Service engineers and laboratory staff need to check rough and medium vacuum at many ports in a day, often where there is no mains socket. They need a handheld battery Pirani gauge that clamps straight onto a port, shows the pressure in any of three units and sends it by radio to a logger. They must be able to reset zero and span on the spot. It is used indoors on dry, non-corrosive gas and travels in a tool bag. It should also charge while it stays on the port.

We are an instrument maker with a general machine shop, sheet-metal work, welding and electronics assembly. Outside suppliers cast, forge, extrude, mould, print, plate and sell standard components.

| Item | Target or limit |
|---|---|
| Volume | 2,000 a year |
| Size, caps fitted | within 75 wide, 65 deep, 135 mm high |
| Mass | 400 g at most |
| Range | 0.5 Pa to atmosphere |
| Error | ±20% up to 10,000 Pa; a factor of two above |
| Response | 0.2 s at most |
| Helium leak | below 1e-8 mbar l/s |
| Port | KF16 to ISO 2861; clamp 45 mm across, hinge and nut turned away |
| Running time | 35 h continuous at room temperature |
| Charger, existing | regulated 8.4 V, 3 A; straight 5.5 x 2.1 barrel plug, body 11 mm across |
| Aerial | existing type with SMA plug |
| Sideways pull at top of housing, on a port | 50 N, no lasting bend |
| Keys | 4 N at most |
| Digits | at least 7 mm high |
| Room temperature | 5 to 40 °C |

# The design

**A wire that can feel 0.5 Pa**

I start with the wire, because the low end of the range decides it. A hot wire loses heat to the gas and also to its own ends, and only the first part tells me the pressure. I take tungsten, 0.01 mm thick and 30 mm long, run about 84 K above the wall. The ends drain 12kAΔT/L = 12 × 170 × 7.9e-11 × 84 / 0.03, or 0.45 mW. At 0.5 Pa the gas takes roughly 1.2 W/m²K per pascal over 9.4e-7 m², which is 0.05 mW. So the signal is a tenth of the background. A 0.025 mm wire would be tougher, but its ends drain 6.25 times as much for 2.5 times the signal, which leaves 4%. I stay with the thin wire. It breaks more easily, so drops and shaking as in a tool bag are still to be tested; if it fails, the long support, which swings most, must be steadied by an insulator in the bore.

Feeding the wire a fixed voltage would be the simplest circuit. But the wire stores 6e-6 J/K and in vacuum loses only about 5e-6 W/K, so its time constant would be about a second, against 0.2 s allowed. I use a bridge that holds the wire's temperature constant and read the power it needs. A Pt1000 on the head lets the set temperature follow the wall as the room goes from 5 to 40 °C.

The wire lies on the axis of a 6 mm bore, between two bent Kovar supports. The supports reach 2.1 mm from the axis, so they clear the wall by 0.9 mm.

**Closing the vacuum without rubber**

A head that unscrews on an O-ring would make a burnt wire easy to change, but helium passes through rubber and would spoil a leak test. I weld everything. The flange and tube are 316L, turned from bar. A bought feedthrough with two pins in glass closes the far end. The tube enters the flange on a 10 mm spigot and is laser welded from the vacuum side, 1 mm deep, so the fit behind the weld traps no gas. At the top, the tube thins to a lip 8 mm across with a 1 mm wall, the same diameter as the feedthrough, so the two edges melt together. A 0.5 mm screen with 0.8 mm holes keeps debris off the wire.

The price is that a burnt wire costs a whole head. I therefore make the head removable: the Pt1000 sits inside the width of the tube nut's bore, and the sensor plug passes through plate, washer and nut.

**Half the head inside the case**

The head is 50 mm long before its feedthrough. If all of it hung below the case, the case would sit nearly 20 mm higher and the gauge would stand about 139 mm high. I sink the upper part into the case and leave 29 mm outside. Between the flange's sloping back and the case there is 23.7 mm for the clamp and fingers.

The existing charger calls for two lithium cells in series. Two small 14500 cells of about 0.8 Ah hold 6 Wh, or 10 h at 0.6 W. Two 18650 cells hold 7.4 × 3.4 = 25 Wh. That pack measures 37.4 by 18.8 by 70 mm and sets the layout. End to end with the 61 mm display board and the 29 mm stem it would make 160 mm of height, so the pack goes behind the boards.

From the front, the depth runs: display board on 8 mm standoffs, main board, head, strap, pack. That gives a case 54 mm deep. The stem stands 3.5 mm ahead of the middle, which leaves 2.5 mm between the tube nut and the pack. The main board has a notch 32 mm wide, because the nut reaches into its plane and the display board's plug has to pass.

The pack is shifted 8 mm to the left to free a corner for the charging jack. Foam at front, back, left and both ends holds the pack; two sleeved standoffs hold its right side. An aluminium strap hooks behind the shell's joint and takes two screws.

**One section for both halves of the case**

A moulded case would need two large tools for 2,000 sets a year, and plain plastic would not screen the bridge from the aerial. I extrude the case in 6063-T6. One edge of the section has a tongue and the other a groove, so a second length turned half round closes the first. One die serves both halves: 4,000 pieces of 80 mm, or 320 m a year before saw cuts. The section also carries the screw ports, grip grooves and 2 mm slots for the 1.6 mm main board. This asks for even 2 mm walls, rounded inside corners and open screw ports. Milling adds the end seats and front openings.

A metal case needs its aerial outside, which suits the SMA plug. The socket goes in the top plate, and 5.7 mm of thread stands free of its nut.

**Fifty newtons at the top**

The bottom plate carries the case on the head. The pull acts 78.6 mm above the tube's shoulder, so the joint sees 3.9 N m. A nut tightened to 6 N m clamps with about 6 / (0.2 × 0.010) = 3,000 N. The ring of plate under the shoulder would start to open at about 3,000 × 2.6 mm = 7.8 N m, twice the load. I make this plate 3 mm 6061-T6; the top one is 2 mm 5052. A D-shaped hole on the tube's flat stops the case from turning.

At the flange weld the moment is 50 × 0.106 = 5.3 N m. Over a 10 mm ring 1 mm deep that is 68 MPa in shear, against about 118 for annealed 316L. The thread root is the weakest place: 84 MPa from clamping plus, at worst, 70 from bending, against a yield of about 205.

**A flat front that still clicks**

Four keys cover power, menu, right and up. Separate key caps would leave gaps for dirt, so I use an embossed polycarbonate overlay on a smoked film that closes the display and lamp openings. The film is cut away 13.5 mm square round each key so that the pad can flex.

Each pad's underside stands 0.1 mm over its switch button. The switch travels 0.25 mm, and the pad then lies level with the face, so the face takes part of a hard push. The display is a bought five-digit LED type, 0.36 inch or about 9 mm high.

Plates, strap and smoked film are laser cut. The overlay is formed over a tool and trimmed. The dust cap is injection moulded; the aerial cap and jack plug are moulded in silicone.

**Putting it together**

1. Weld supports and wire to the feedthrough, weld tube, flange and screen, then weld the feedthrough on. Leak test, then bond the wall sensor.
2. Fit jack, plug and end pad to the bottom plate. Lower it onto the tube and tighten the nut.
3. Fit the display board and films to the front shell and screw the shell to the plate. Slide the main board in from above, then fit the top plate.
4. Strap the pack into the rear shell, plug it in, close the case, calibrate and fit the caps.

**Check against the brief**

- Volume: the processes suit 2,000 a year; not costed.
- Size: met, 64 by 54.6 over the keys by 119.5 mm over both caps.
- Mass: met by estimate, 350 g; to be weighed.
- Range, error and response: to be tested. End losses make the bottom of the range hard. Near atmosphere the wire's power hardly rises with pressure, so I still have to work out how closely the bridge must read it there.
- Leak: to be tested on every head with helium.
- Port: met; the flange has the KF16 sizes.
- Running time: met by calculation, 25.2 / 0.6 = 42 h.
- Charger: missed until the gauge has its own charging cut-off; charging at 3 A is also still to be tested. The jack is rated at 5 A, and the pack is bought with cells that accept 3 A, because many 3.4 Ah cells may be charged at only half their capacity an hour, 1.7 A. The gauge relies on the charger to regulate the charge. With a 12 V adapter, which has the same plug, only the pack's protection board would stand between an overcharge and a fire, so before release the main board needs its own cut-off between jack and pack that opens when the voltage is too high or the pack too hot. It will take some board space. I still have to work out the switch, which must carry 3 A and block at least 12 V, the voltage and temperature at which it opens, and its place on the board. The model doesn't have this cut-off yet.
- Charging on the port: met by calculation. The jack is √(18.5² + 22²) = 28.7 mm from the stem, and 28.7 − 22.5 − 5.5 leaves 0.7 mm between plug and clamp, against 0.2 mm of play in the two plate holes. With the jack 1 mm further left only 0.1 mm would remain, and the play could use that up.
- Aerial: met; the socket is SMA, 1/4-36, with 5.7 mm of free thread for the plug.
- Sideways pull: met by calculation, about 155 MPa at the thread root.
- Keys: to be tested. I estimate 2.6 to 3.5 N, most of it from flexing the film.
- Digits: met, about 9 mm.
- Room temperature: to be tested, with the wall correction.
- Units, radio and reset: not shown yet. Three unit lamps, the keys and the aerial socket are drawn, but the software for units, zero and span isn't part of the model, and the radio link to the logger has to be tested.

Corrosive gas would eat the wire, so the gauge must stay on the dry gases named in the brief.

design.py (build123d, millimetres) builds the pieces and their assembly, and ends with product, the parts list, where each made piece names the folder of its shop programs. Its other words: bodies: what moves as one, the first standing still; joins: how the copies of a body hold; joints: a tree, each at 0 in the pose drawn; after: joints that move first; holds_by: the pair that keeps a setting, or hand, or load; lifted: off the floor for this move; cables: drawn only; order: each copy with the way it comes from, and how far; show: about six seconds of the product at work; comes_out: pulls right out; in_place: wound, tied or threaded where it sits; yearly: how many are made in a year; spec: the ratings, loads, sizes and flows of such a product; harnesses: wires and cables with their ends, holds and runs, cut to length.

FILE: design.py
"""Handheld Pirani vacuum gauge: a KF16 sensor head under an extruded case with display, keys, radio and battery."""
from math import radians, sqrt, tan

from build123d import *


# Flange to ISO 2861 KF16. Heights in the sensor head count from its sealing face.
KF_D, KF_RIM, KF_TAPER = 30, 3, 15
KF_RECESS_D, KF_RECESS = 17.2, 2.5
FLANGE_L, NECK_R, STEM_D, STEM_OUT = 8.5, 0.4, 12.5, 29
SPIGOT_D, BORE_D, STEP_D, LIP_D = 10, 6, 9, 8
SPIGOT_PLAY, EDGE = 0.04, 0.2
THREAD_D, THREAD_PITCH, THREAD_TOP, THREAD_LEAD_IN = 10, 0.75, 44.5, 0.5
STEP_TOP, TUBE_TOP, FLAT = 48, 50, 4.2
NUT_FLATS, NUT_D, NUT_L, WASHER_T = 12, 13, 10, 0.5
SCREEN_D, SCREEN_T, SCREEN_SEAT, SCREEN_HOLE = 7, 0.5, 1, 0.8
SCREEN_RINGS = [(1.2, 6), (2.4, 12)]  # radius and count of holes
HEADER_T, HEADER_SPIGOT, BEAD_D, BEAD_SUNK = 2, 0.5, 1.8, 0.2
PIN_D, PIN_X, PIN_FOOT, PIN_TOP = 0.6, 1.27, 46.5, 55
PIN_BEND, PIN_TIP, PIN_LAP = 0.9, 1.4, 2.5
FILAMENT_Z, FILAMENT_L, SENSOR_Y, SENSOR_L = 15, 30, 2.3, 3
FILAMENT_D = 0.1  # the wire is 0.01 thick
SUPPORT_Y = -(PIN_D + FILAMENT_D) / 2
SUPPORT_X = PIN_X + sqrt(PIN_D ** 2 - SUPPORT_Y ** 2)  # each bent wire lies against a pin of the header

# Dust cap
CAP_D, CAP_H, CAP_FLOOR, CAP_LIP = 32, 5.6, 1, 0.15
CAP_PLAY, CAP_BEAD = 0.1, 0.35  # the skirt clears the flange's rim and the bead snaps behind it

# Case
CASE_W, CASE_H, BEVEL = 64, 80, 2
CASE_D, WALL, DIE_R, RECESS = 54, 2, 0.4, 0.25
STEM_Y = -3.5  # the stem stands ahead of the middle, clear of the battery
TONGUE_W, TONGUE_H, TONGUE_PLAY, JOINT_W, JOINT_L = 1, 1.5, 0.3, 3.5, 3.25
JOINT_RELIEF = 2.5  # the joints' inner lips are cut back under the top plate, clear of the aerial socket's hexagon
SLOT_Y, SLOT_W, RIB_T, RIB_H = -9.7, 2, 1.2, 1.5  # board slots, from the split
FLUTE_Y, FLUTE_PITCH, FLUTES, FLUTE_R, FLUTE_DEPTH = -11, 3, 5, 0.8, 0.3  # grip grooves
PORT_INSET = 4.5
PORT_D, BOSS_R, TAP_DEPTH = 2.05, 2.5, 8  # screw ports
RIM, RIM_R, SINK, PLATE_T, FLOOR_T, PLATE_PLAY = 1, 3, 1.4, 2, 3, 0.2  # the end plates lie inside the shell's rim
SCREW_D, SCREW_HOLE, PLATE_HOLE, STANDOFF_D = 2.5, 2.7, 3, 4.2

# Front. Places are (x, height over the case's lower edge).
OVERLAY_W, OVERLAY_R = 50, 0.5
FILM, BACKING = 0.254, 0.25  # the overlay's 10 mil stock, and the window film under it with its adhesive
WINDOW_AT, WINDOW_W, WINDOW_H, WINDOW_R = (0, 56.6), 37.4, 16.2, 0.8
KEY, KEY_R, KEY_PITCH, KEY_ROWS, EMBOSS, EMBOSS_DRAFT = 10, 1.3, 14.5, (32, 17), 0.35, 45
KEYS = [(i * KEY_PITCH, KEY_ROWS[0]) for i in (-1, 0, 1)] + [(-KEY_PITCH, KEY_ROWS[1])]
LAMP_SPOT, LAMP_PITCH, LAMP_ROW = 2.8, 12, 45.7
LAMPS = [(i * LAMP_PITCH, LAMP_ROW) for i in (-1, 0, 1)] + [(KEY_PITCH, KEY_ROWS[1])]
LAMP_HOLE, LAMP_H, LAMP_SPACER, KEY_HOLE, KEY_RELIEF = 3.5, 7.5, 3.5, 4.5, 13.5
OPENING_W, OPENING_H, OPENING_R = 39, 16, 1.7
DISPLAY_W, DISPLAY_H, DISPLAY_T, DISPLAY_WALL = 36.5, 14, 7.5, 0.5
DIGITS, DIGIT_PITCH, DIGIT_X, SEGMENT_L, SEGMENT_W, SLANT = 5, 6.85, -0.75, 3.95, 0.85, 6
SWITCH_H, SWITCH_TRAVEL, SWITCH_LEGS = 8.5, 0.25, (6.5, 4.5)

# Boards and battery
BOARD_T, LEAD_PITCH = 1.6, 2.54
DISPLAY_PINS = (LEAD_PITCH, 4 * LEAD_PITCH, 7, 2)
PANEL_W, PANEL_FROM, PANEL_TO, STANDOFF_L = 48, 6, 67, 8
STANDOFFS = [(x, h) for x in (-20, 20) for h in (10, 42)]
MAIN_PLAY, NOTCH_W, NOTCH_TOP = 0.3, 32, 29
PANEL_SOCKET, COAX_SOCKET, COAX_SOCKET_H, SOCKET_ROW = (8, 20), (-15, 59), 1.25, 42
MAIN_SOCKETS = {"display": (-18, SOCKET_ROW), "sensor": (-6, SOCKET_ROW), "jack": (25, 24), "battery": (25, 37)}
PACK_X, PACK_W, PACK_T, PACK_L, PACK_R = -8, 37.4, 18.8, 70, 1.5  # the pack lies to the left of the charging jack
BATTERY_PAD, END_PAD, SIDE_PAD, PAD_R = (24, 60, 1), (30, 12, 1.5), (5, 60, 4), 2  # foam: width, length, free thickness
GUIDE_D, POST_L, POST_ROWS = 7, 22, (27, 57)
STRAP_T, STRAP_EDGE, STRAP_HOLE, STRAP_PLAY = 1.5, 4.5, 3.4, 0.2

# Aerial socket (SMA, 1/4-36 UNS) and charging jack (barrel 5.5 x 2.1)
SMA_AT, RED_D, RED_H = (-24.5, 0), 7.7, 8.6
SMA_D, SMA_PITCH, SMA_L, SMA_NUT, SMA_TAIL, SMA_HOLE, RED_BORE = 6.35, 0.706, 10, 1.8, 9, 6.5, 5.8
SMA_FLAT, FLAT_PLAY = 2.7, 0.1
JACK_AT = (18.5, 18.5)
JACK_D, JACK_FLAT, JACK_FLANGE_D, JACK_FLANGE_T = 8, 3.4, 10, 2
JACK_L, JACK_TAGS, JACK_TAG_PITCH, JACK_BORE, JACK_DEPTH, JACK_HOLE = 9, 12.5, 4, 5.7, 9.5, 8.2
TETHER_W, TETHER_T, TETHER_OUT, TETHER_R, TETHER_RETURN, TETHER_TURN = 2.8, 0.8, 12, 4.3, 50, -107
ANCHOR_X, ANCHOR_D, ANCHOR_FOOT, BARB_D, BARB_L = 9, 3, 5, 4, 2.5
PEG_D, PEG_BORE, PEG_L = 6.2, 3.4, 3
LID_RIM, LID_T = 4.8, 6

CASE_Z = CAP_FLOOR + STEM_OUT
FLOOR_SEAT, ROOF_SEAT = SINK + FLOOR_T, SINK + PLATE_T
LID_Z = -JACK_FLANGE_T
EMBOSS_WALL = FILM * tan(radians(90 - EMBOSS_DRAFT) / 2)
CONE_TOP = KF_RIM + (KF_D - STEM_D) / 2 * tan(radians(KF_TAPER))
SHOULDER = STEM_OUT + SINK
THREAD_END = SHOULDER + 2 * THREAD_PITCH
PORT_X, PORT_Y = CASE_W / 2 - PORT_INSET, CASE_D / 2 - PORT_INSET
TONGUE_X = (CASE_W - JOINT_W - TONGUE_W) / 2  # the tongue's inner face
PORTS = [(-PORT_X, -PORT_Y), (PORT_X, -PORT_Y)]
POST_X = PACK_X + (PACK_W + GUIDE_D) / 2
POSTS = [(POST_X, h) for h in POST_ROWS]
POST_HOLES = [(-x, h) for x, h in POSTS]  # as seen from behind
END_GAP = (CASE_H - FLOOR_SEAT - ROOF_SEAT - PACK_L) / 2  # filled by a squeezed end pad
MAIN_W, MAIN_H = CASE_W - 2 * (WALL + MAIN_PLAY), CASE_H - FLOOR_SEAT - ROOF_SEAT - END_GAP
FACE = Plane.XZ.offset(CASE_D / 2 - RECESS)  # floor of a shell's overlay recess
UP = (Align.CENTER, Align.CENTER, Align.MIN)
DOWN = (Align.CENTER, Align.CENTER, Align.MAX)


def make_flange():
    with BuildPart() as flange:
        with BuildSketch(Plane.XZ) as section:
            Polygon((SPIGOT_D / 2, KF_RECESS), (KF_RECESS_D / 2, KF_RECESS), (KF_RECESS_D / 2, 0), (KF_D / 2, 0), (KF_D / 2, KF_RIM),
                    (STEM_D / 2, CONE_TOP), (STEM_D / 2, FLANGE_L), (SPIGOT_D / 2, FLANGE_L), align=None)
            fillet(section.vertices().group_by(Axis.Y)[-2], NECK_R)
            chamfer(section.vertices().group_by(Axis.Y)[0], EDGE)
            chamfer(section.vertices().group_by(Axis.Y)[-1].sort_by(Axis.X)[-1], EDGE / 2)
        revolve(axis=Axis.Z)
    return flange.part


def make_sensor_tube():
    steps = [(SPIGOT_D - SPIGOT_PLAY, KF_RECESS, FLANGE_L), (STEM_D, FLANGE_L, SHOULDER), (THREAD_D, SHOULDER, THREAD_TOP)]
    with BuildPart() as tube:
        for d, start, end in steps:
            with Locations((0, 0, start)):
                Cylinder(d / 2, end - start, align=UP)
        chamfer(tube.faces().sort_by(Axis.Z)[-1].edges(), THREAD_LEAD_IN)
        with Locations((0, 0, THREAD_TOP)):
            Cylinder(STEP_D / 2, STEP_TOP - THREAD_TOP, align=UP)
            Cylinder(LIP_D / 2, TUBE_TOP - THREAD_TOP, align=UP)  # weld lip
        Cylinder(BORE_D / 2, TUBE_TOP, align=UP, mode=Mode.SUBTRACT)
        Cylinder(SCREEN_D / 2, KF_RECESS + SCREEN_SEAT, align=UP, mode=Mode.SUBTRACT)
        with Locations((-FLAT - THREAD_D / 2, 0, SHOULDER)):
            Box(THREAD_D, THREAD_D, TUBE_TOP, align=UP, mode=Mode.SUBTRACT)  # keys the case
    return tube.part


def make_tube_nut():
    """A sleeve nut, its corners turned off to clear the battery."""
    with BuildPart() as nut:
        with BuildSketch():
            RegularPolygon(NUT_FLATS / 2, 6, major_radius=False)
            Circle(NUT_D / 2, mode=Mode.INTERSECT)
        extrude(amount=NUT_L)
        Hole(THREAD_D / 2)
    return nut.part


def make_inlet_screen():
    with BuildPart() as screen:
        with BuildSketch():
            Circle(SCREEN_D / 2 - 0.1)
            Circle(SCREEN_HOLE / 2, mode=Mode.SUBTRACT)
            for radius, count in SCREEN_RINGS:
                with PolarLocations(radius, count):
                    Circle(SCREEN_HOLE / 2, mode=Mode.SUBTRACT)
        extrude(amount=SCREEN_T)
    return screen.part


def bent_pin(length):
    """An upright wire whose lower end is bent toward +x, along z = 0."""
    with BuildPart() as pin:
        with BuildLine(Plane.XZ):
            FilletPolyline((0, length), (0, 0), (PIN_BEND + PIN_TIP, 0), radius=PIN_BEND)
        with BuildSketch(Plane.XY.offset(length)):
            Circle(PIN_D / 2)
        sweep()
    return pin.part


def make_short_pin():
    return bent_pin(PIN_FOOT + PIN_LAP - FILAMENT_Z - FILAMENT_L)


def make_long_support():
    return bent_pin(PIN_FOOT + PIN_LAP - FILAMENT_Z)


def make_filament():
    with BuildPart() as filament:
        Cylinder(FILAMENT_D / 2, FILAMENT_L)
        with BuildSketch(Plane.YZ), Locations((SUPPORT_Y, 0)), GridLocations(0, FILAMENT_L, 1, 2):
            Circle(PIN_D / 2 + 1.2 * FILAMENT_D)  # turns round each tip keep the tension off the weld
            Circle(PIN_D / 2 - 0.01, mode=Mode.SUBTRACT)
        extrude(amount=1.5 * FILAMENT_D, both=True)
    return filament.part


def make_dust_cap():
    outer, inner, rim = CAP_D / 2, KF_D / 2 + CAP_PLAY, CAP_FLOOR + KF_RIM
    with BuildPart() as cap:
        with BuildSketch(Plane.XZ) as section:
            Polygon((0, 0), (outer - 0.1, 0), (outer, CAP_H - 1), (outer + CAP_LIP, CAP_H - 0.6), (outer + CAP_LIP, CAP_H), (inner + 0.1, CAP_H),
                    (inner - CAP_BEAD, rim + 0.4), (inner - CAP_BEAD, rim + 0.2), (inner + 0.03, rim - 0.4), (inner, CAP_FLOOR), (0, CAP_FLOOR), align=None)
            fillet(section.vertices().group_by(Axis.Y)[0].sort_by(Axis.X)[-1], 0.5)
        revolve(axis=Axis.Z)
    return cap.part


def shell_profile():
    """The extruded half: split at y = 0, a tongue on one edge and its groove on the other."""
    side, joint_x = CASE_W / 2, (CASE_W - JOINT_W) / 2
    boss, boss_w = (PORT_X - BOSS_R, BOSS_R - PORT_Y), PORT_INSET - WALL + BOSS_R
    hang = (Align.CENTER, Align.MAX)
    with BuildSketch() as profile:
        Rectangle(side, CASE_D / 2, align=(Align.MIN, Align.MAX))
        chamfer(profile.vertices().group_by(Axis.Y)[0].sort_by(Axis.X)[-1], BEVEL)
        fillet(profile.vertices().filter_by(lambda v: v.X > 1 and v.Y < -1), BEVEL)
        Rectangle(side - WALL, CASE_D / 2 - WALL, align=(Align.MIN, Align.MAX), mode=Mode.SUBTRACT)
        with Locations(boss):
            Rectangle(boss_w, boss_w, align=(Align.MIN, Align.MAX))
        fillet(profile.vertices().sort_by_distance(boss)[0], BOSS_R)
        with Locations((PORT_X, -PORT_Y)):
            Circle(PORT_D / 2, mode=Mode.SUBTRACT)
            Rectangle(2 * BOSS_R, PORT_D / 2, rotation=135, align=(Align.MIN, Align.CENTER), mode=Mode.SUBTRACT)
        fillet(profile.vertices().filter_by(lambda v: abs(v.distance_to((PORT_X, -PORT_Y)) - BOSS_R) < 0.001), DIE_R)
        with Locations((side - WALL - RIB_H / 2, SLOT_Y)), GridLocations(0, SLOT_W + RIB_T, 1, 2):
            Rectangle(RIB_H, RIB_T)
        fillet(profile.vertices().filter_by(lambda v: abs(v.X - side + WALL + RIB_H) < 0.001), DIE_R)
        with Locations((joint_x, 0)):
            Rectangle(JOINT_W, JOINT_L, align=hang)
        with Locations((side + FLUTE_R - FLUTE_DEPTH, FLUTE_Y)), GridLocations(0, FLUTE_PITCH, 1, FLUTES):
            Circle(FLUTE_R, mode=Mode.SUBTRACT)
        mirror(about=Plane.YZ)
        with Locations((0, -CASE_D / 2)):
            Rectangle(OVERLAY_W + 0.4, 2 * RECESS, mode=Mode.SUBTRACT)
        with Locations((joint_x, 0)):
            RectangleRounded(TONGUE_W, 2 * TONGUE_H, DIE_R)
        with Locations((-joint_x, 0)):
            RectangleRounded(TONGUE_W + TONGUE_PLAY, 2 * (TONGUE_H + TONGUE_PLAY), DIE_R, mode=Mode.SUBTRACT)
    return profile.sketch


def shell_half():
    with BuildPart() as shell:
        extrude(shell_profile(), amount=CASE_H, dir=(0, 0, 1))
        for z, seat in ((0, FLOOR_SEAT), (CASE_H, ROOF_SEAT)):
            with BuildSketch(Plane.XY.offset(z)):
                RectangleRounded(CASE_W - 2 * RIM, CASE_D - 2 * RIM, RIM_R)
            extrude(amount=seat, both=True, mode=Mode.SUBTRACT)
            with Locations((0, 0, z)), Locations(*PORTS):
                Cylinder(SCREW_D / 2, 2 * (seat + TAP_DEPTH), mode=Mode.SUBTRACT)
        with BuildSketch(Plane.XY.offset(CASE_H - ROOF_SEAT)):
            Rectangle(2 * TONGUE_X, 2 * JOINT_L)
        extrude(amount=-JOINT_RELIEF, mode=Mode.SUBTRACT)
    return shell.part


def make_front_shell():
    with BuildPart() as shell:
        add(shell_half())
        with BuildSketch(FACE):
            with Locations(WINDOW_AT):
                RectangleRounded(OPENING_W, OPENING_H, OPENING_R)
            for places, d in ((KEYS, KEY_HOLE), (LAMPS, LAMP_HOLE), (STANDOFFS, STANDOFF_D)):
                with Locations(*places):
                    Circle(d / 2)
        extrude(amount=-WALL, mode=Mode.SUBTRACT)
    return shell.part


def make_rear_shell():
    with BuildPart() as shell:
        add(shell_half())
        with BuildSketch(FACE), Locations(*POST_HOLES):
            Circle(STANDOFF_D / 2)
        extrude(amount=-WALL, mode=Mode.SUBTRACT)
    return shell.part


def plate_outline():
    inset = RIM + PLATE_PLAY
    with BuildSketch() as outline:
        RectangleRounded(CASE_W - 2 * inset, CASE_D - 2 * inset, RIM_R - PLATE_PLAY)
        with GridLocations(2 * PORT_X, 2 * PORT_Y, 2, 2):
            Circle(PLATE_HOLE / 2, mode=Mode.SUBTRACT)
    return outline.sketch


def keyed_hole(d, flat):
    """Its flat stops a threaded neck from turning."""
    with BuildSketch() as hole:
        Circle(d / 2)
        split(bisect_by=Plane.YZ.offset(-flat - FLAT_PLAY))
    return hole.sketch


def make_bottom_plate():
    with BuildPart() as plate:
        extrude(plate_outline(), amount=FLOOR_T)
        with BuildSketch():
            with Locations((0, STEM_Y)):
                add(keyed_hole(THREAD_D + 2 * FLAT_PLAY, FLAT))
            with Locations(JACK_AT):
                add(keyed_hole(JACK_HOLE, JACK_FLAT))
                with PolarLocations(ANCHOR_X, 1, TETHER_TURN):
                    Circle(ANCHOR_D / 2)
        extrude(amount=FLOOR_T, mode=Mode.SUBTRACT)
    return plate.part


def make_top_plate():
    with BuildPart() as plate:
        extrude(plate_outline(), amount=PLATE_T)
        with BuildSketch(), Locations(SMA_AT):
            add(keyed_hole(SMA_HOLE, SMA_FLAT))
        extrude(amount=PLATE_T, mode=Mode.SUBTRACT)
    return plate.part


def overlay_blank():
    with BuildSketch() as blank:
        RectangleRounded(OVERLAY_W, CASE_H, OVERLAY_R, align=(Align.CENTER, Align.MIN))
        with Locations(WINDOW_AT):  # the window film closes these openings
            RectangleRounded(WINDOW_W, WINDOW_H, WINDOW_R, mode=Mode.SUBTRACT)
        with Locations(*LAMPS):
            Circle(LAMP_SPOT / 2, mode=Mode.SUBTRACT)
    return blank.sketch


def key_pads(inset):
    with BuildPart() as pads:
        with BuildSketch(), Locations(*KEYS):
            RectangleRounded(KEY - 2 * inset, KEY - 2 * inset, KEY_R - inset)
        extrude(amount=EMBOSS, taper=EMBOSS_DRAFT)
    return pads.part


def make_overlay():
    """Each embossed pad flexes onto the button of a switch, which bottoms with the pad level with the face: the face takes a hard push."""
    with BuildPart() as overlay:
        extrude(overlay_blank(), amount=FILM)
        with Locations((0, 0, FILM)):
            add(key_pads(0))
        add(key_pads(EMBOSS_WALL), mode=Mode.SUBTRACT)
    return overlay.part


def make_window():
    """A smoked film, unbroken over display and lamps, that seals the front and leaves the overlay free round each key."""
    with BuildPart() as window:
        with BuildSketch():
            RectangleRounded(OVERLAY_W, CASE_H, OVERLAY_R, align=(Align.CENTER, Align.MIN))
            with Locations(*KEYS):
                RectangleRounded(KEY_RELIEF, KEY_RELIEF, KEY_R, mode=Mode.SUBTRACT)
        extrude(amount=BACKING)
    return window.part


def make_display_board():
    with BuildPart() as board:
        with BuildSketch():
            with Locations((0, PANEL_FROM)):
                RectangleRounded(PANEL_W, PANEL_TO - PANEL_FROM, 1, align=(Align.CENTER, Align.MIN))
            with Locations(*STANDOFFS):
                Circle(SCREW_HOLE / 2, mode=Mode.SUBTRACT)
            with Locations(WINDOW_AT), GridLocations(*DISPLAY_PINS):
                Circle(0.4, mode=Mode.SUBTRACT)
            with Locations(*LAMPS), GridLocations(LEAD_PITCH, 0, 2, 1):
                Circle(0.45, mode=Mode.SUBTRACT)
            with Locations(*KEYS), GridLocations(*SWITCH_LEGS, 2, 2):
                Circle(0.55, mode=Mode.SUBTRACT)
        extrude(amount=BOARD_T)
    return board.part


def make_main_board():
    with BuildPart() as board:
        with BuildSketch() as outline:
            with Locations((0, FLOOR_SEAT)):
                Rectangle(MAIN_W, MAIN_H, align=(Align.CENTER, Align.MIN))
            Rectangle(NOTCH_W, 2 * NOTCH_TOP, mode=Mode.SUBTRACT)  # opens the way to the display board's socket
            fillet(outline.vertices(), 1)
        extrude(amount=BOARD_T)
    return board.part


def make_battery_strap():
    """Its left edge hooks behind the rear shell's joint; the right one is screwed to the standoffs."""
    left = WALL + STRAP_PLAY - CASE_W / 2
    with BuildPart() as strap:
        with BuildSketch():
            with Locations((left, POST_ROWS[0] - STRAP_EDGE)):
                RectangleRounded(POST_X + STRAP_EDGE - left, POST_ROWS[1] - POST_ROWS[0] + 2 * STRAP_EDGE, 2, align=Align.MIN)
            with Locations(*POSTS):
                Circle(STRAP_HOLE / 2, mode=Mode.SUBTRACT)
        extrude(amount=STRAP_T)
    return strap.part


def foam_pad(width, length, thickness):
    with BuildPart() as pad:
        with BuildSketch():
            RectangleRounded(width, length, PAD_R)
        extrude(amount=thickness)
    return pad.part


def make_battery_pad():
    return foam_pad(*BATTERY_PAD)


def make_end_pad():
    return foam_pad(*END_PAD)


def make_side_pad():
    return foam_pad(*SIDE_PAD)


def make_aerial_cap():
    with BuildPart() as cap:
        for d, mode in ((RED_D, Mode.ADD), (RED_BORE, Mode.SUBTRACT)):
            with BuildSketch(Plane.XZ):
                with BuildLine():
                    wall = Polyline((0, 0), (d / 2, 0), (d / 2, RED_H - RED_D / 2))
                    dome = JernArc(wall @ 1, (0, 1), d / 2, 90)
                    Line(dome @ 1, (0, 0))
                make_face()
            revolve(axis=Axis.Z, mode=mode)
    return cap.part


def make_jack_plug():
    """A barbed stud through the bottom plate, a looped tether and a lid with a hollow peg."""
    lid, r = LID_Z, JACK_FLANGE_D / 2
    with BuildPart() as plug:
        with BuildSketch(Plane.XZ):
            with BuildLine():
                out = Line((ANCHOR_X, -TETHER_T / 2), (TETHER_OUT, -TETHER_T / 2))
                loop = JernArc(out @ 1, out % 1, TETHER_R, -180 - TETHER_RETURN)
                back = JernArc(loop @ 1, loop % 1, TETHER_R, TETHER_RETURN)
                Line(back @ 1, back @ 1 + back % 1)
            trace(line_width=TETHER_T)
        extrude(amount=TETHER_W / 2, both=True)
        with Locations((ANCHOR_X, 0)):
            Cylinder(ANCHOR_FOOT / 2, TETHER_T, align=DOWN)
            Cylinder(ANCHOR_D / 2, FLOOR_T, align=UP)
        with Locations((ANCHOR_X, 0, FLOOR_T)):
            Cone(BARB_D / 2, BARB_D / 4, BARB_L, align=UP)
        with BuildSketch(Plane.XZ) as section:
            Polygon((0, lid - LID_T), (1, lid - LID_T), (r, lid - LID_RIM), (r, lid), (PEG_D / 2, lid), (PEG_D / 2, lid + PEG_L),
                    (PEG_BORE / 2, lid + PEG_L), (PEG_BORE / 2, lid), (0, lid), align=None)
            chamfer(section.vertices().group_by(Axis.Y)[-1].sort_by(Axis.X)[-1], 0.5)
        revolve(axis=Axis.Z)
    return plug.part


# Bought parts

def make_header():
    """Each pin is sealed in a glass bead, which insulates it from the eyelet; the unit is drawn as one body"""
    with BuildPart() as header:
        Cylinder(LIP_D / 2, HEADER_T, align=UP)
        Cylinder((BORE_D - SPIGOT_PLAY) / 2, HEADER_SPIGOT, align=DOWN)
        with GridLocations(2 * PIN_X, 0, 2, 1):
            with Locations((0, 0, HEADER_T)):
                Hole(BEAD_D / 2, BEAD_SUNK)
            with Locations((0, 0, PIN_FOOT - TUBE_TOP)):
                Cylinder(PIN_D / 2, PIN_TOP - PIN_FOOT, align=UP)
    return header.part


def digit_segments():
    lean, half = tan(radians(SLANT)), SEGMENT_L / 2
    bars = [((y * lean, y), 0) for y in (-SEGMENT_L, 0, SEGMENT_L)]
    bars += [((x + y * lean, y), 90 - SLANT) for x in (-half, half) for y in (-half, half)]
    with BuildSketch() as segments, Locations((DIGIT_X, 0)), GridLocations(DIGIT_PITCH, 0, DIGITS, 1):
        for at, angle in bars:
            with Locations(at):
                SlotOverall(SEGMENT_L - 0.6, SEGMENT_W, rotation=angle)
        with Locations((half + 1, -SEGMENT_L)):
            Circle(0.55)
    return segments.sketch


def make_display_core():
    """The diodes' carrier, cast in the diffusing resin that fills the segments."""
    with BuildPart() as core:
        Box(DISPLAY_W - 2 * DISPLAY_WALL, DISPLAY_H - 2 * DISPLAY_WALL, DISPLAY_T - 2 * DISPLAY_WALL, align=UP)
        extrude(digit_segments(), amount=DISPLAY_T)
        with GridLocations(*DISPLAY_PINS):
            Cylinder(0.25, 3, align=DOWN)
    return core.part


def make_display_housing():
    with BuildPart() as housing:
        Box(DISPLAY_W, DISPLAY_H, DISPLAY_T, align=UP)
        add(make_display_core(), mode=Mode.SUBTRACT)
    return housing.part


def make_lamp():
    with BuildPart() as lamp:
        Cylinder(1.9, LAMP_SPACER, align=UP)
        Cylinder(1.45, LAMP_H, align=UP)
        with GridLocations(LEAD_PITCH, 0, 2, 1):
            Box(0.5, 0.5, 3, align=DOWN)
    return lamp.part


def make_switch_body():
    with BuildPart() as body:
        Box(6, 6, 3.5, align=UP)
        with Locations((0, 0, 3.5)):
            Hole(1.8, 0.8 + SWITCH_TRAVEL)
        with Locations((0, 0, 1.3)), GridLocations(*SWITCH_LEGS, 2, 2):
            Box(0.5, 0.7, 4.8, align=DOWN)
    return body.part


def make_switch_button():
    with BuildPart() as button:
        with Locations((0, 0, SWITCH_H)):
            Cylinder(1.75, SWITCH_H - 2.7, align=DOWN)
        chamfer(button.faces().sort_by(Axis.Z)[-1].edges(), 0.15)
    return button.part


def make_battery():
    with BuildPart() as pack:
        with BuildSketch():
            SlotOverall(PACK_W, PACK_T)
        extrude(amount=PACK_L / 2, both=True)
        fillet(pack.edges().filter_by(Plane.XY), PACK_R)
    return pack.part


def make_wall_sensor():
    with BuildPart() as sensor:
        Box(SENSOR_L, 2, 1, align=UP)
    return sensor.part


def make_charging_jack():
    with BuildPart() as jack:
        Cylinder(JACK_FLANGE_D / 2, JACK_FLANGE_T, align=DOWN)
        Cylinder(JACK_D / 2, JACK_L, align=UP)
        with Locations((-JACK_FLAT - JACK_D / 2, 0)):
            Box(JACK_D, JACK_D, JACK_L, align=UP, mode=Mode.SUBTRACT)
        with Locations((0, 0, -JACK_FLANGE_T)):
            Cylinder(JACK_BORE / 2, JACK_DEPTH, align=UP, mode=Mode.SUBTRACT)
        Cylinder(1, JACK_L, align=UP)
        with Locations((0, 0, JACK_L)), GridLocations(JACK_TAG_PITCH, 0, 2, 1):
            Box(0.4, 2, JACK_TAGS - JACK_L, align=UP)
    return jack.part


def make_aerial_socket():
    with BuildPart() as socket:
        with BuildSketch():
            RegularPolygon(4, 6, major_radius=False, rotation=30)
        extrude(amount=-2)
        Cylinder(1.5, SMA_TAIL, align=DOWN)
        Cylinder(SMA_D / 2, SMA_L, align=UP)
        with Locations((0, 0, SMA_L)):
            CounterBoreHole(0.45, 2.3, 1.9, depth=5)
        with Locations((-SMA_FLAT - SMA_D / 2, 0)):
            Box(SMA_D, SMA_D, SMA_L, align=UP, mode=Mode.SUBTRACT)
    return socket.part


def make_nut(d, flats, thickness):
    with BuildPart() as nut:
        with BuildSketch():
            RegularPolygon(flats / 2, 6, major_radius=False)
            Circle(d / 2, mode=Mode.SUBTRACT)
        extrude(amount=thickness)
    return nut.part


def make_sleeve(outside, bore, length):
    with BuildPart() as sleeve:
        Cylinder(outside / 2, length, align=UP)
        Hole(bore / 2)
    return sleeve.part


def make_screw(d, length, head_d, head_h):
    with BuildPart() as screw:
        Cylinder(head_d / 2, head_h, align=UP)
        fillet(screw.faces().sort_by(Axis.Z)[-1].edges(), head_h / 2)
        Cylinder(d / 2, length, align=DOWN)
        with Locations((0, 0, head_h)), PolarLocations(0, 2, angular_range=180):
            Box(d, d / 5, head_h, mode=Mode.SUBTRACT)
    return screw.part


# Places in the product
FACE_Y, BACK_Y = RECESS - CASE_D / 2, CASE_D / 2
PANEL_Y, STRAP_Y = FACE_Y + STANDOFF_L, BACK_Y - RECESS - POST_L
PACK_Y = (STRAP_Y + BACK_Y - WALL) / 2
FLOOR_Z, ROOF_Z = CASE_Z + FLOOR_SEAT, CASE_Z + CASE_H - ROOF_SEAT
MIDDLE_Z = (FLOOR_Z + ROOF_Z) / 2
JACK_Z, SENSOR_Z = CASE_Z + SINK, CAP_FLOOR + TUBE_TOP + HEADER_T
COAX_PLUG = [COAX_SOCKET[0], SLOT_Y + BOARD_T / 2 + COAX_SOCKET_H, CASE_Z + COAX_SOCKET[1]]
CORNERS = [(x, y) for y in (-PORT_Y, PORT_Y) for x in (-PORT_X, PORT_X)]


def forward(at, y):
    """The place of a piece whose z points out of the front."""
    return Location((at[0], y, CASE_Z + at[1]), (90, 0, 0))


def backward(at, y):
    return Location((at[0], y, CASE_Z + at[1]), (90, 180, 0))


if __name__ == "__main__":
    head = Location((0, STEM_Y, CAP_FLOOR))
    lamp, switch, button = make_lamp(), make_switch_body(), make_switch_button()
    standoff, post = make_sleeve(STANDOFF_D, SCREW_D, STANDOFF_L), make_sleeve(STANDOFF_D, 3, POST_L)
    guide, pad, end_pad = make_sleeve(GUIDE_D, STANDOFF_D, 20), make_battery_pad(), make_end_pad()
    case_screw, board_screw, strap_screw = make_screw(SCREW_D, 8, 5, 2.1), make_screw(SCREW_D, 6, 5, 2.1), make_screw(3, 6, 5.6, 2.4)
    assembly = Compound(children=[
        head * make_flange(),  # Flange-1
        head * make_sensor_tube(),  # Sensor tube-1
        head * Location((0, 0, KF_RECESS + SCREEN_SEAT - SCREEN_T)) * make_inlet_screen(),  # Inlet screen-1
        head * Location((0, 0, TUBE_TOP)) * make_header(),  # Header-1
        head * Location((-SUPPORT_X, SUPPORT_Y, FILAMENT_Z + FILAMENT_L)) * make_short_pin(),  # Short pin-1
        head * Location((SUPPORT_X, SUPPORT_Y, FILAMENT_Z), (0, 0, 180)) * make_long_support(),  # Long support-1
        head * Location((0, 0, FILAMENT_Z + FILAMENT_L / 2)) * make_filament(),  # Filament-1
        Location((0, STEM_Y, 0)) * make_dust_cap(),  # Dust cap-1
        Location((0, 0, CASE_Z + SINK)) * make_bottom_plate(),  # Bottom plate-1
        Location((0, STEM_Y, FLOOR_Z)) * make_sleeve(14, THREAD_D + 0.2, WASHER_T),  # Lock washer-1
        Location((0, STEM_Y, FLOOR_Z + WASHER_T)) * make_tube_nut(),  # Tube nut-1
        Location((0, STEM_Y + SENSOR_Y, SENSOR_Z)) * make_wall_sensor(),  # Wall sensor-1
        Location((*JACK_AT, JACK_Z)) * make_charging_jack(),  # Charging jack-1
        Location((*JACK_AT, JACK_Z), (0, 0, TETHER_TURN)) * make_jack_plug(),  # Jack plug-1
        Location((*JACK_AT, FLOOR_Z)) * make_sleeve(11.5, JACK_HOLE, WASHER_T),  # Jack washer-1
        Location((*JACK_AT, FLOOR_Z + WASHER_T)) * make_nut(JACK_D, 10, 2),  # Jack nut-1
        Location((0, 0, CASE_Z)) * make_front_shell(),  # Front shell-1
        *[backward(at, FACE_Y) * standoff for at in STANDOFFS],  # Board standoff
        forward((0, 0), PANEL_Y + BOARD_T) * make_display_board(),  # Display board-1
        forward(WINDOW_AT, PANEL_Y) * make_display_core(),  # LED display-1
        forward(WINDOW_AT, PANEL_Y) * make_display_housing(),  # Display housing-1
        *[forward(at, PANEL_Y) * lamp for at in LAMPS[:3]],  # Unit LED
        forward(LAMPS[3], PANEL_Y) * lamp,  # Warning LED-1
        *[forward(at, PANEL_Y) * switch for at in KEYS],  # Switch body
        *[forward(at, PANEL_Y) * button for at in KEYS],  # Switch button
        *[backward(at, PANEL_Y + BOARD_T) * board_screw for at in STANDOFFS],  # Board screw
        forward((0, 0), FACE_Y) * make_window(),  # Window-1
        forward((0, 0), FACE_Y - BACKING) * make_overlay(),  # Overlay-1
        backward((0, 0), SLOT_Y - BOARD_T / 2) * make_main_board(),  # Main board-1
        Location((0, 0, ROOF_Z)) * make_top_plate(),  # Top plate-1
        Location((*SMA_AT, ROOF_Z)) * make_aerial_socket(),  # Aerial socket-1
        Location((*SMA_AT, ROOF_Z + PLATE_T)) * make_sleeve(10, SMA_HOLE, WASHER_T),  # Aerial washer-1
        Location((*SMA_AT, ROOF_Z + PLATE_T + WASHER_T)) * make_nut(SMA_D, 7.9, SMA_NUT),  # Aerial nut-1
        Location((*SMA_AT, ROOF_Z + PLATE_T + WASHER_T + SMA_NUT)) * make_aerial_cap(),  # Aerial cap-1
        Location((0, 0, CASE_Z), (0, 0, 180)) * make_rear_shell(),  # Rear shell-1
        *[forward(at, BACK_Y - RECESS) * post for at in POSTS],  # Strap standoff
        *[forward(at, BACK_Y - WALL) * guide for at in POSTS],  # Battery guide
        *[Location((PACK_X, y, MIDDLE_Z), (turn, 0, 0)) * pad for y, turn in ((BACK_Y - WALL, 90), (STRAP_Y, -90))],  # Battery pad
        Location((WALL - CASE_W / 2, PACK_Y, MIDDLE_Z), (90, 90, 0)) * make_side_pad(),  # Side pad-1
        Location((PACK_X, PACK_Y, FLOOR_Z)) * end_pad,  # End pad-1
        Location((PACK_X, PACK_Y, ROOF_Z), (180, 0, 0)) * end_pad,  # End pad-2
        Location((0, SLOT_Y, ROOF_Z), (180, 0, 0)) * end_pad,  # End pad-3
        Location((PACK_X, PACK_Y, MIDDLE_Z)) * make_battery(),  # Battery-1
        forward((0, 0), STRAP_Y) * make_battery_strap(),  # Battery strap-1
        *[forward(at, STRAP_Y - STRAP_T) * strap_screw for at in POSTS],  # Strap screw
        *[Location((*at, CASE_Z + SINK), (180, 0, 0)) * case_screw for at in CORNERS],  # Case screw
        *[Location((*at, ROOF_Z + PLATE_T)) * case_screw for at in CORNERS],  # Case screw
    ])


def copies(name, *numbers):
    return [f"{name}-{n}" for n in numbers]


def put(names, way, travel):
    return {"put": [names] if isinstance(names, str) else names, "from": way, "travel": travel}


def thread(male, d, pitch, start, end, at=(0, 0)):
    return {"male": male, "d": d, "pitch": pitch, "from": [*at, start], "to": [*at, end]}


def end(on, by, at, out, **more):
    return {"on": on, "by": by, "at": at, "out": out, **more}


def made(folder, material, finish, **more):
    return {"folder": folder, "material": material, "finish": finish, **more}


def bought(name, material, finish, grams, *threads):
    return {"bought": name, "material": material, "finish": finish, "grams": grams, "threads": list(threads)}


ABOVE, BELOW, FRONT, BEHIND, LEFT, RIGHT = [0, 0, 1], [0, 0, -1], [0, -1, 0], [0, 1, 0], [-1, 0, 0], [1, 0, 0]
FOUR = (1, 2, 3, 4)
KEY_NAMES = dict(zip(FOUR, ("menu", "right", "up", "power")))
SWITCH = "tactile switch 6 x 6 x 8.5, through-hole, 1.0 N"
DISPLAY = "LED display, 5 digits of 7 segments, 0.36 inch, blue, common anode"
LEDS = [*copies("Unit LED", 1, 2, 3), "Warning LED-1"]
PORT_THREADS = [thread(False, SCREW_D, 0.45, z, z + way * TAP_DEPTH, at) for at in PORTS for z, way in ((FLOOR_SEAT, 1), (CASE_H - ROOF_SEAT, -1))]

product = {
    "name": "Handheld Pirani vacuum gauge",
    "yearly": 2000,
    "pieces": {
        "Flange": made("flange", "stainless steel 316L", "stainless steel"),
        "Sensor tube": made("sensor_tube", "stainless steel 316L", "stainless steel", threads=[thread(True, THREAD_D, THREAD_PITCH, THREAD_TOP, THREAD_END)]),
        "Tube nut": made("tube_nut", "free-cutting steel 11SMnPb30", "zinc steel", threads=[thread(False, THREAD_D, THREAD_PITCH, 0, NUT_L)]),
        "Inlet screen": made("inlet_screen", "stainless steel 316L", "stainless steel"),
        "Short pin": made("short_pin", "nickel alloy Kovar", "steel"),
        "Long support": made("long_support", "nickel alloy Kovar", "steel"),
        "Dust cap": made("dust_cap", "LDPE", "#b4c0c4 frosted clear", flexible=True),
        "Front shell": made("front_shell", "aluminium 6063-T6", "aluminium", threads=PORT_THREADS),
        "Rear shell": made("rear_shell", "aluminium 6063-T6", "aluminium", threads=PORT_THREADS),
        "Bottom plate": made("bottom_plate", "aluminium 6061-T6", "aluminium"),
        "Top plate": made("top_plate", "aluminium 5052-H32", "aluminium"),
        "Overlay": made("overlay", "PC", "#98a6ab plastic", flexible=True),
        "Window": made("window", "PC", "#2a3338 clear"),
        "Display board": made("display_board", "FR4", "black plastic"),
        "Main board": made("main_board", "FR4", "green plastic"),
        "Battery strap": made("battery_strap", "aluminium 5052-H32", "aluminium"),
        "Battery pad": made("battery_pad", "foam", "black foam"),
        "End pad": made("end_pad", "foam", "black foam"),
        "Side pad": made("side_pad", "foam", "black foam"),
        "Aerial cap": made("aerial_cap", "silicone", "#d0241a plastic"),
        "Jack plug": made("jack_plug", "silicone", "black rubber"),
        "Header": bought("hermetic feedthrough header 8 mm, 2 gold-plated pins at 2.54, each insulated in matched 7052 glass, nickel plated, leak tested",
                         "nickel alloy Kovar", "nickel", 0.9),
        "Filament": bought("tungsten sensing wire 0.01, span 30, 21 ohm, 0.07 W", "tungsten", "steel", 0.001),
        "Wall sensor": bought("Pt1000 thin-film temperature sensor 3 x 2 x 1, with leads", "ceramic", "white plastic", 0.02),
        "LED display": bought(DISPLAY, "epoxy", "#c4d0d6 plastic", 3.5),
        "Display housing": bought(DISPLAY, "PBT", "black plastic", 0.9),
        "Unit LED": bought("flat-top LED 3 mm, green, 20 mA, on a spacer", "epoxy", "#2f5d4f plastic", 0.15),
        "Warning LED": bought("flat-top LED 3 mm, red, 20 mA, on a spacer", "epoxy", "#52383f plastic", 0.15),
        "Switch body": bought(SWITCH, "PA6", "black plastic", 0.25),
        "Switch button": bought(SWITCH, "POM", "black plastic", 0.07),
        "Battery": bought("lithium-ion pack 2S 18650, 7.4 V 3.4 Ah, cells for 3 A charge, shrink-wrapped, with protection board, thermistor 10k B3435 and leads",
                          "lithium cell", "blue plastic", 100),
        "Charging jack": bought("DC barrel socket, panel 5.5 x 2.1, M8x0.75 with a flat, 24 V 5 A", "brass", "nickel", 3, thread(True, JACK_D, 0.75, 0, JACK_L)),
        "Aerial socket": bought("SMA bulkhead socket 1/4-36, 50 ohm, for 1.13 coax", "brass", "gold", 3, thread(True, SMA_D, SMA_PITCH, 0, SMA_L)),
        "Jack nut": bought("thin panel nut M8x0.75, hexagon 10, 2 thick, brass", "brass", "nickel", 0.7, thread(False, JACK_D, 0.75, 0, 2)),
        "Aerial nut": bought("thin panel nut 1/4-36, hexagon 7.9, 1.8 thick, brass", "brass", "gold", 0.4, thread(False, SMA_D, SMA_PITCH, 0, SMA_NUT)),
        "Lock washer": bought("toothed lock washer 10.2 x 14 x 0.5", "spring steel", "zinc steel", 0.3),
        "Aerial washer": bought("toothed lock washer 6.5 x 10 x 0.5", "phosphor bronze", "gold", 0.15),
        "Jack washer": bought("toothed lock washer 8.2 x 11.5 x 0.5", "spring steel", "zinc steel", 0.2),
        "Battery guide": bought("silicone sleeving 4 x 7, 20 long", "silicone", "black rubber", 0.6),
        # The standoffs clinch themselves in; their flush hexagon heads are left off
        "Board standoff": {"bought": "STANDOFF M2.5x8"},
        "Strap standoff": {"bought": "STANDOFF M3x22"},
        "Case screw": {"bought": "ISO7045 M2.5x8"},
        "Board screw": {"bought": "ISO7045 M2.5x6"},
        "Strap screw": {"bought": "ISO7045 M3x6"},
    },
    "bodies": {"gauge": ["Front shell-1"], "dust cap": ["Dust cap-1"], "aerial cap": ["Aerial cap-1"],
               **{f"{key} button": [f"Switch button-{n}"] for n, key in KEY_NAMES.items()}},
    "joins": [
        ["Sensor tube-1", "Flange-1", "weld"],  # laser, 1 deep, from the vacuum side
        ["Inlet screen-1", "Sensor tube-1", "weld"],  # laser tacks
        ["Header-1", "Sensor tube-1", "weld"],  # laser, round the rim
        ["Short pin-1", "Header-1", "weld"], ["Long support-1", "Header-1", "weld"],  # spot welds, one to each pin, in a jig that sets the span
        ["Filament-1", "Short pin-1", "weld"], ["Filament-1", "Long support-1", "weld"],  # spot welds
        ["Wall sensor-1", "Header-1", "glue"],  # within the width of the bore of the tube's nut, so the head comes out whole
        ["Jack plug-1", "Bottom plate-1", "snap"],
        *[[name, "Front shell-1", "press"] for name in copies("Board standoff", *FOUR)],
        *[[name, "Rear shell-1", "press"] for name in copies("Strap standoff", 1, 2)],
        *[[name, "Display board-1", "solder"] for name in ("LED display-1", *LEDS, *copies("Switch body", *FOUR))],
        ["Window-1", "Front shell-1", "glue"], ["Overlay-1", "Window-1", "glue"],
        ["Battery pad-1", "Rear shell-1", "glue"], ["Battery-1", "Battery pad-1", "glue"], ["Battery pad-2", "Battery-1", "glue"],
        ["Side pad-1", "Rear shell-1", "glue"], ["End pad-1", "Bottom plate-1", "glue"],
        *[[name, "Top plate-1", "glue"] for name in copies("End pad", 2, 3)],
    ],
    "joints": [
        {"name": "uncap", "type": "slide", "on": "gauge", "moves": "dust cap", "at": [0, STEM_Y, 0], "axis": BELOW, "range": [0, 15],
         "comes_out": True, "lifted": True, "holds_by": ["Dust cap-1", "Flange-1"]},
        {"name": "uncover", "type": "slide", "on": "gauge", "moves": "aerial cap", "at": [*SMA_AT, ROOF_Z + SMA_L], "axis": ABOVE, "range": [0, 10],
         "comes_out": True, "holds_by": ["Aerial cap-1", "Aerial socket-1"]},
        *[{"name": f"{key} switch", "type": "slide", "on": "gauge", "moves": f"{key} button", "at": [x, PANEL_Y - SWITCH_H, CASE_Z + h],
           "axis": BEHIND, "range": [0, SWITCH_TRAVEL]} for key, (x, h) in zip(KEY_NAMES.values(), KEYS)],
    ],
    "order": [  # the tube's nut takes 6 N m and the jack's 0.5; the screws take thread locker
        {"group": "insert", "steps": [
            {"put": ["Header-1"]}, put("Short pin-1", LEFT, 10), put("Long support-1", RIGHT, 10), {"put": ["Filament-1"], "in_place": "wound"}]},
        {"put": ["Flange-1"]}, put("Sensor tube-1", ABOVE, 10), put("Inlet screen-1", BELOW, 6), put("@insert", ABOVE, 40), put("Wall sensor-1", ABOVE, 10),
        {"group": "floor", "steps": [
            {"put": ["Bottom plate-1"]}, put("Charging jack-1", BELOW, 15), put("Jack washer-1", ABOVE, 15), put("Jack nut-1", ABOVE, 15),
            put("Jack plug-1", BELOW, 10), put("End pad-1", ABOVE, 15)]},
        put("@floor", ABOVE, 40), put("Lock washer-1", ABOVE, 25), put("Tube nut-1", ABOVE, 25),
        {"group": "panel", "steps": [
            {"put": ["Display board-1"]}, put(["LED display-1", "Display housing-1"], FRONT, 10), put(LEDS, FRONT, 10),
            *[put([f"Switch body-{n}", f"Switch button-{n}"], FRONT, 15) for n in FOUR]]},
        {"group": "front", "steps": [
            {"put": ["Front shell-1"]}, put(copies("Board standoff", *FOUR), FRONT, 10),
            put("@panel", BEHIND, 30), put(copies("Board screw", *FOUR), BEHIND, 25), put("Window-1", FRONT, 5), put("Overlay-1", FRONT, 5)]},
        put("@front", FRONT, 35), put(copies("Case screw", 1, 2), BELOW, 10), put("Main board-1", ABOVE, 80),
        {"group": "roof", "steps": [
            {"put": ["Top plate-1"]}, put("Aerial socket-1", BELOW, 15), put("Aerial washer-1", ABOVE, 12), put("Aerial nut-1", ABOVE, 12),
            put(copies("End pad", 2, 3), BELOW, 15)]},
        put("@roof", ABOVE, 15), put(copies("Case screw", 5, 6), ABOVE, 10),
        {"group": "back", "steps": [
            {"put": ["Rear shell-1"]}, put(copies("Strap standoff", 1, 2), BEHIND, 25), put(copies("Battery guide", 1, 2), FRONT, 25),
            put(["Battery pad-1", "Side pad-1"], ABOVE, 80), put("Battery-1", FRONT, 30), put("Battery pad-2", FRONT, 10),
            {"put": ["Battery strap-1"], "path": [[3, 0, 0], [0, -10, 0]]}, put(copies("Strap screw", 1, 2), FRONT, 10)]},
        put("@back", BEHIND, 35), put(copies("Case screw", 3, 4), BELOW, 10), put(copies("Case screw", 7, 8), ABOVE, 10),
        put("Aerial cap-1", ABOVE, 10), put("Dust cap-1", BELOW, 8),
    ],
    "harnesses": [
        {"name": "Display", "after": "@roof",
         "ends": {"main": {"board": "Main board-1", "ref": "J4"}, "panel": {"board": "Display board-1", "ref": "J1"}},
         "runs": [["main", 35, "panel"]],
         "wires": [[net, f"main.{n}", f"panel.{n}", f"AWG28 {colour} silicone", 0.1] for n, (net, colour) in
                   enumerate((("+5V", "red"), ("GND", "black"), ("CLK", "yellow"), ("DIO", "green"), ("PWRKEY", "white")), 1)]},
        {"name": "Sensor", "after": "Wall sensor-1",  # its plug passes through plate, washer and nut
         "ends": {"main": {"board": "Main board-1", "ref": "J3", "after": "@roof"},
                  "pin": end("Header-1", "solder", [-PIN_X, STEM_Y, CAP_FLOOR + PIN_TOP], ABOVE),
                  "support": end("Header-1", "solder", [PIN_X, STEM_Y, CAP_FLOOR + PIN_TOP], ABOVE),
                  "wall": end("Wall sensor-1", "lead", [-SENSOR_L / 2, STEM_Y + SENSOR_Y, SENSOR_Z + 0.7], [-0.8, 0, 0.6], row=BEHIND, pitch=1)},
         "runs": [["main", 18, "pin"], ["main", 20, "support"], ["main", 22, "wall"]],
         "wires": [["GND", "main.1", "support.1", "AWG28 black PTFE", 0.08], ["FIL", "main.2", "pin.1", "AWG28 orange PTFE", 0.08],
                   ["PT", "main.3", "wall.1", "AWG28 white PTFE", 0.002], ["GND", "main.4", "wall.2", "AWG28 black PTFE", 0.002]]},
        {"name": "Charging", "after": "@roof",
         "ends": {"main": {"board": "Main board-1", "ref": "J2"},
                  "jack": end("Charging jack-1", "solder", [*JACK_AT, JACK_Z + JACK_TAGS], ABOVE, row=LEFT, pitch=JACK_TAG_PITCH)},
         "runs": [["main", 32, [24, 20, 56], "jack"]],
         "wires": [["VCHG", "main.1", "jack.1", "AWG22 red silicone", 3], ["GND", "main.2", "jack.2", "AWG22 black silicone", 3]]},
        {"name": "Aerial", "after": "@roof",
         "ends": {"main": end("Main board-1", "U.FL", COAX_PLUG, BEHIND, exit=BELOW),  # plugged onto J5, given by its place
                  "socket": end("Aerial socket-1", "lead", [*SMA_AT, ROOF_Z - SMA_TAIL], BELOW)},
         "runs": [["main", 50, "socket"]],
         "cables": [{"kind": "coax 1.13", "d": 1.13, "from": "main", "to": "socket", "amps": 0.05}]},
        {"name": "Battery", "after": "@roof",
         "ends": {"main": {"board": "Main board-1", "ref": "J1"},
                  "pack": end("Battery-1", "lead", [PACK_X + PACK_W / 2, PACK_Y, MIDDLE_Z + PACK_L / 2 - 5], [0.6, 0, -0.8], row=BEHIND, pitch=1.8)},
         "runs": [["main", 90, [25, 20, 75], [25, -2, 92], "pack"]],
         "wires": [["NTC", "main.1", "pack.1", "AWG26 white silicone", 0.001], ["GND", "main.2", "pack.2", "AWG22 black silicone", 3],
                   ["VBAT", "main.3", "pack.3", "AWG22 red silicone", 3]]},
    ],
    "show": [
        {"move": {"uncap": 15, "uncover": 10}, "seconds": 1.2},
        {"move": {"power switch": SWITCH_TRAVEL}, "seconds": 0.4}, {"light": True, "seconds": 0.6}, {"move": {"power switch": 0}, "seconds": 0.3},
        *[{"move": {f"{key} switch": travel}, "seconds": 0.4} for key in ("menu", "right", "up") for travel in (SWITCH_TRAVEL, 0)],
        {"move": {"uncap": 0, "uncover": 0}, "seconds": 1.2},
    ],
    "spec": {
        "mates": [["Flange-1", "KF16 flange", [0, STEM_Y, CAP_FLOOR], BELOW]],
        "vacuum": ["Flange-1", "Sensor tube-1", "Inlet screen-1", "Header-1", "Short pin-1", "Long support-1", "Filament-1"],
        "mbar": 0.001, "range_c": [0, 45], "volts": 7.4, "watts": 0.6, "run_hours": 40, "hot": {"Filament-1": 130}, "size": [64, 55, 120], "grams": 350,
        "flows": [{"of": "air", "bar": 1, "in": [0, STEM_Y, CAP_FLOOR + KF_RECESS], "out": [0, STEM_Y + BORE_D / 4, TUBE_TOP - 1], "bore": SCREEN_HOLE}],  # a dead end
        "loads": [{"in": "Sensor tube-1", "bar": 1}],  # the air presses from outside
    },
}
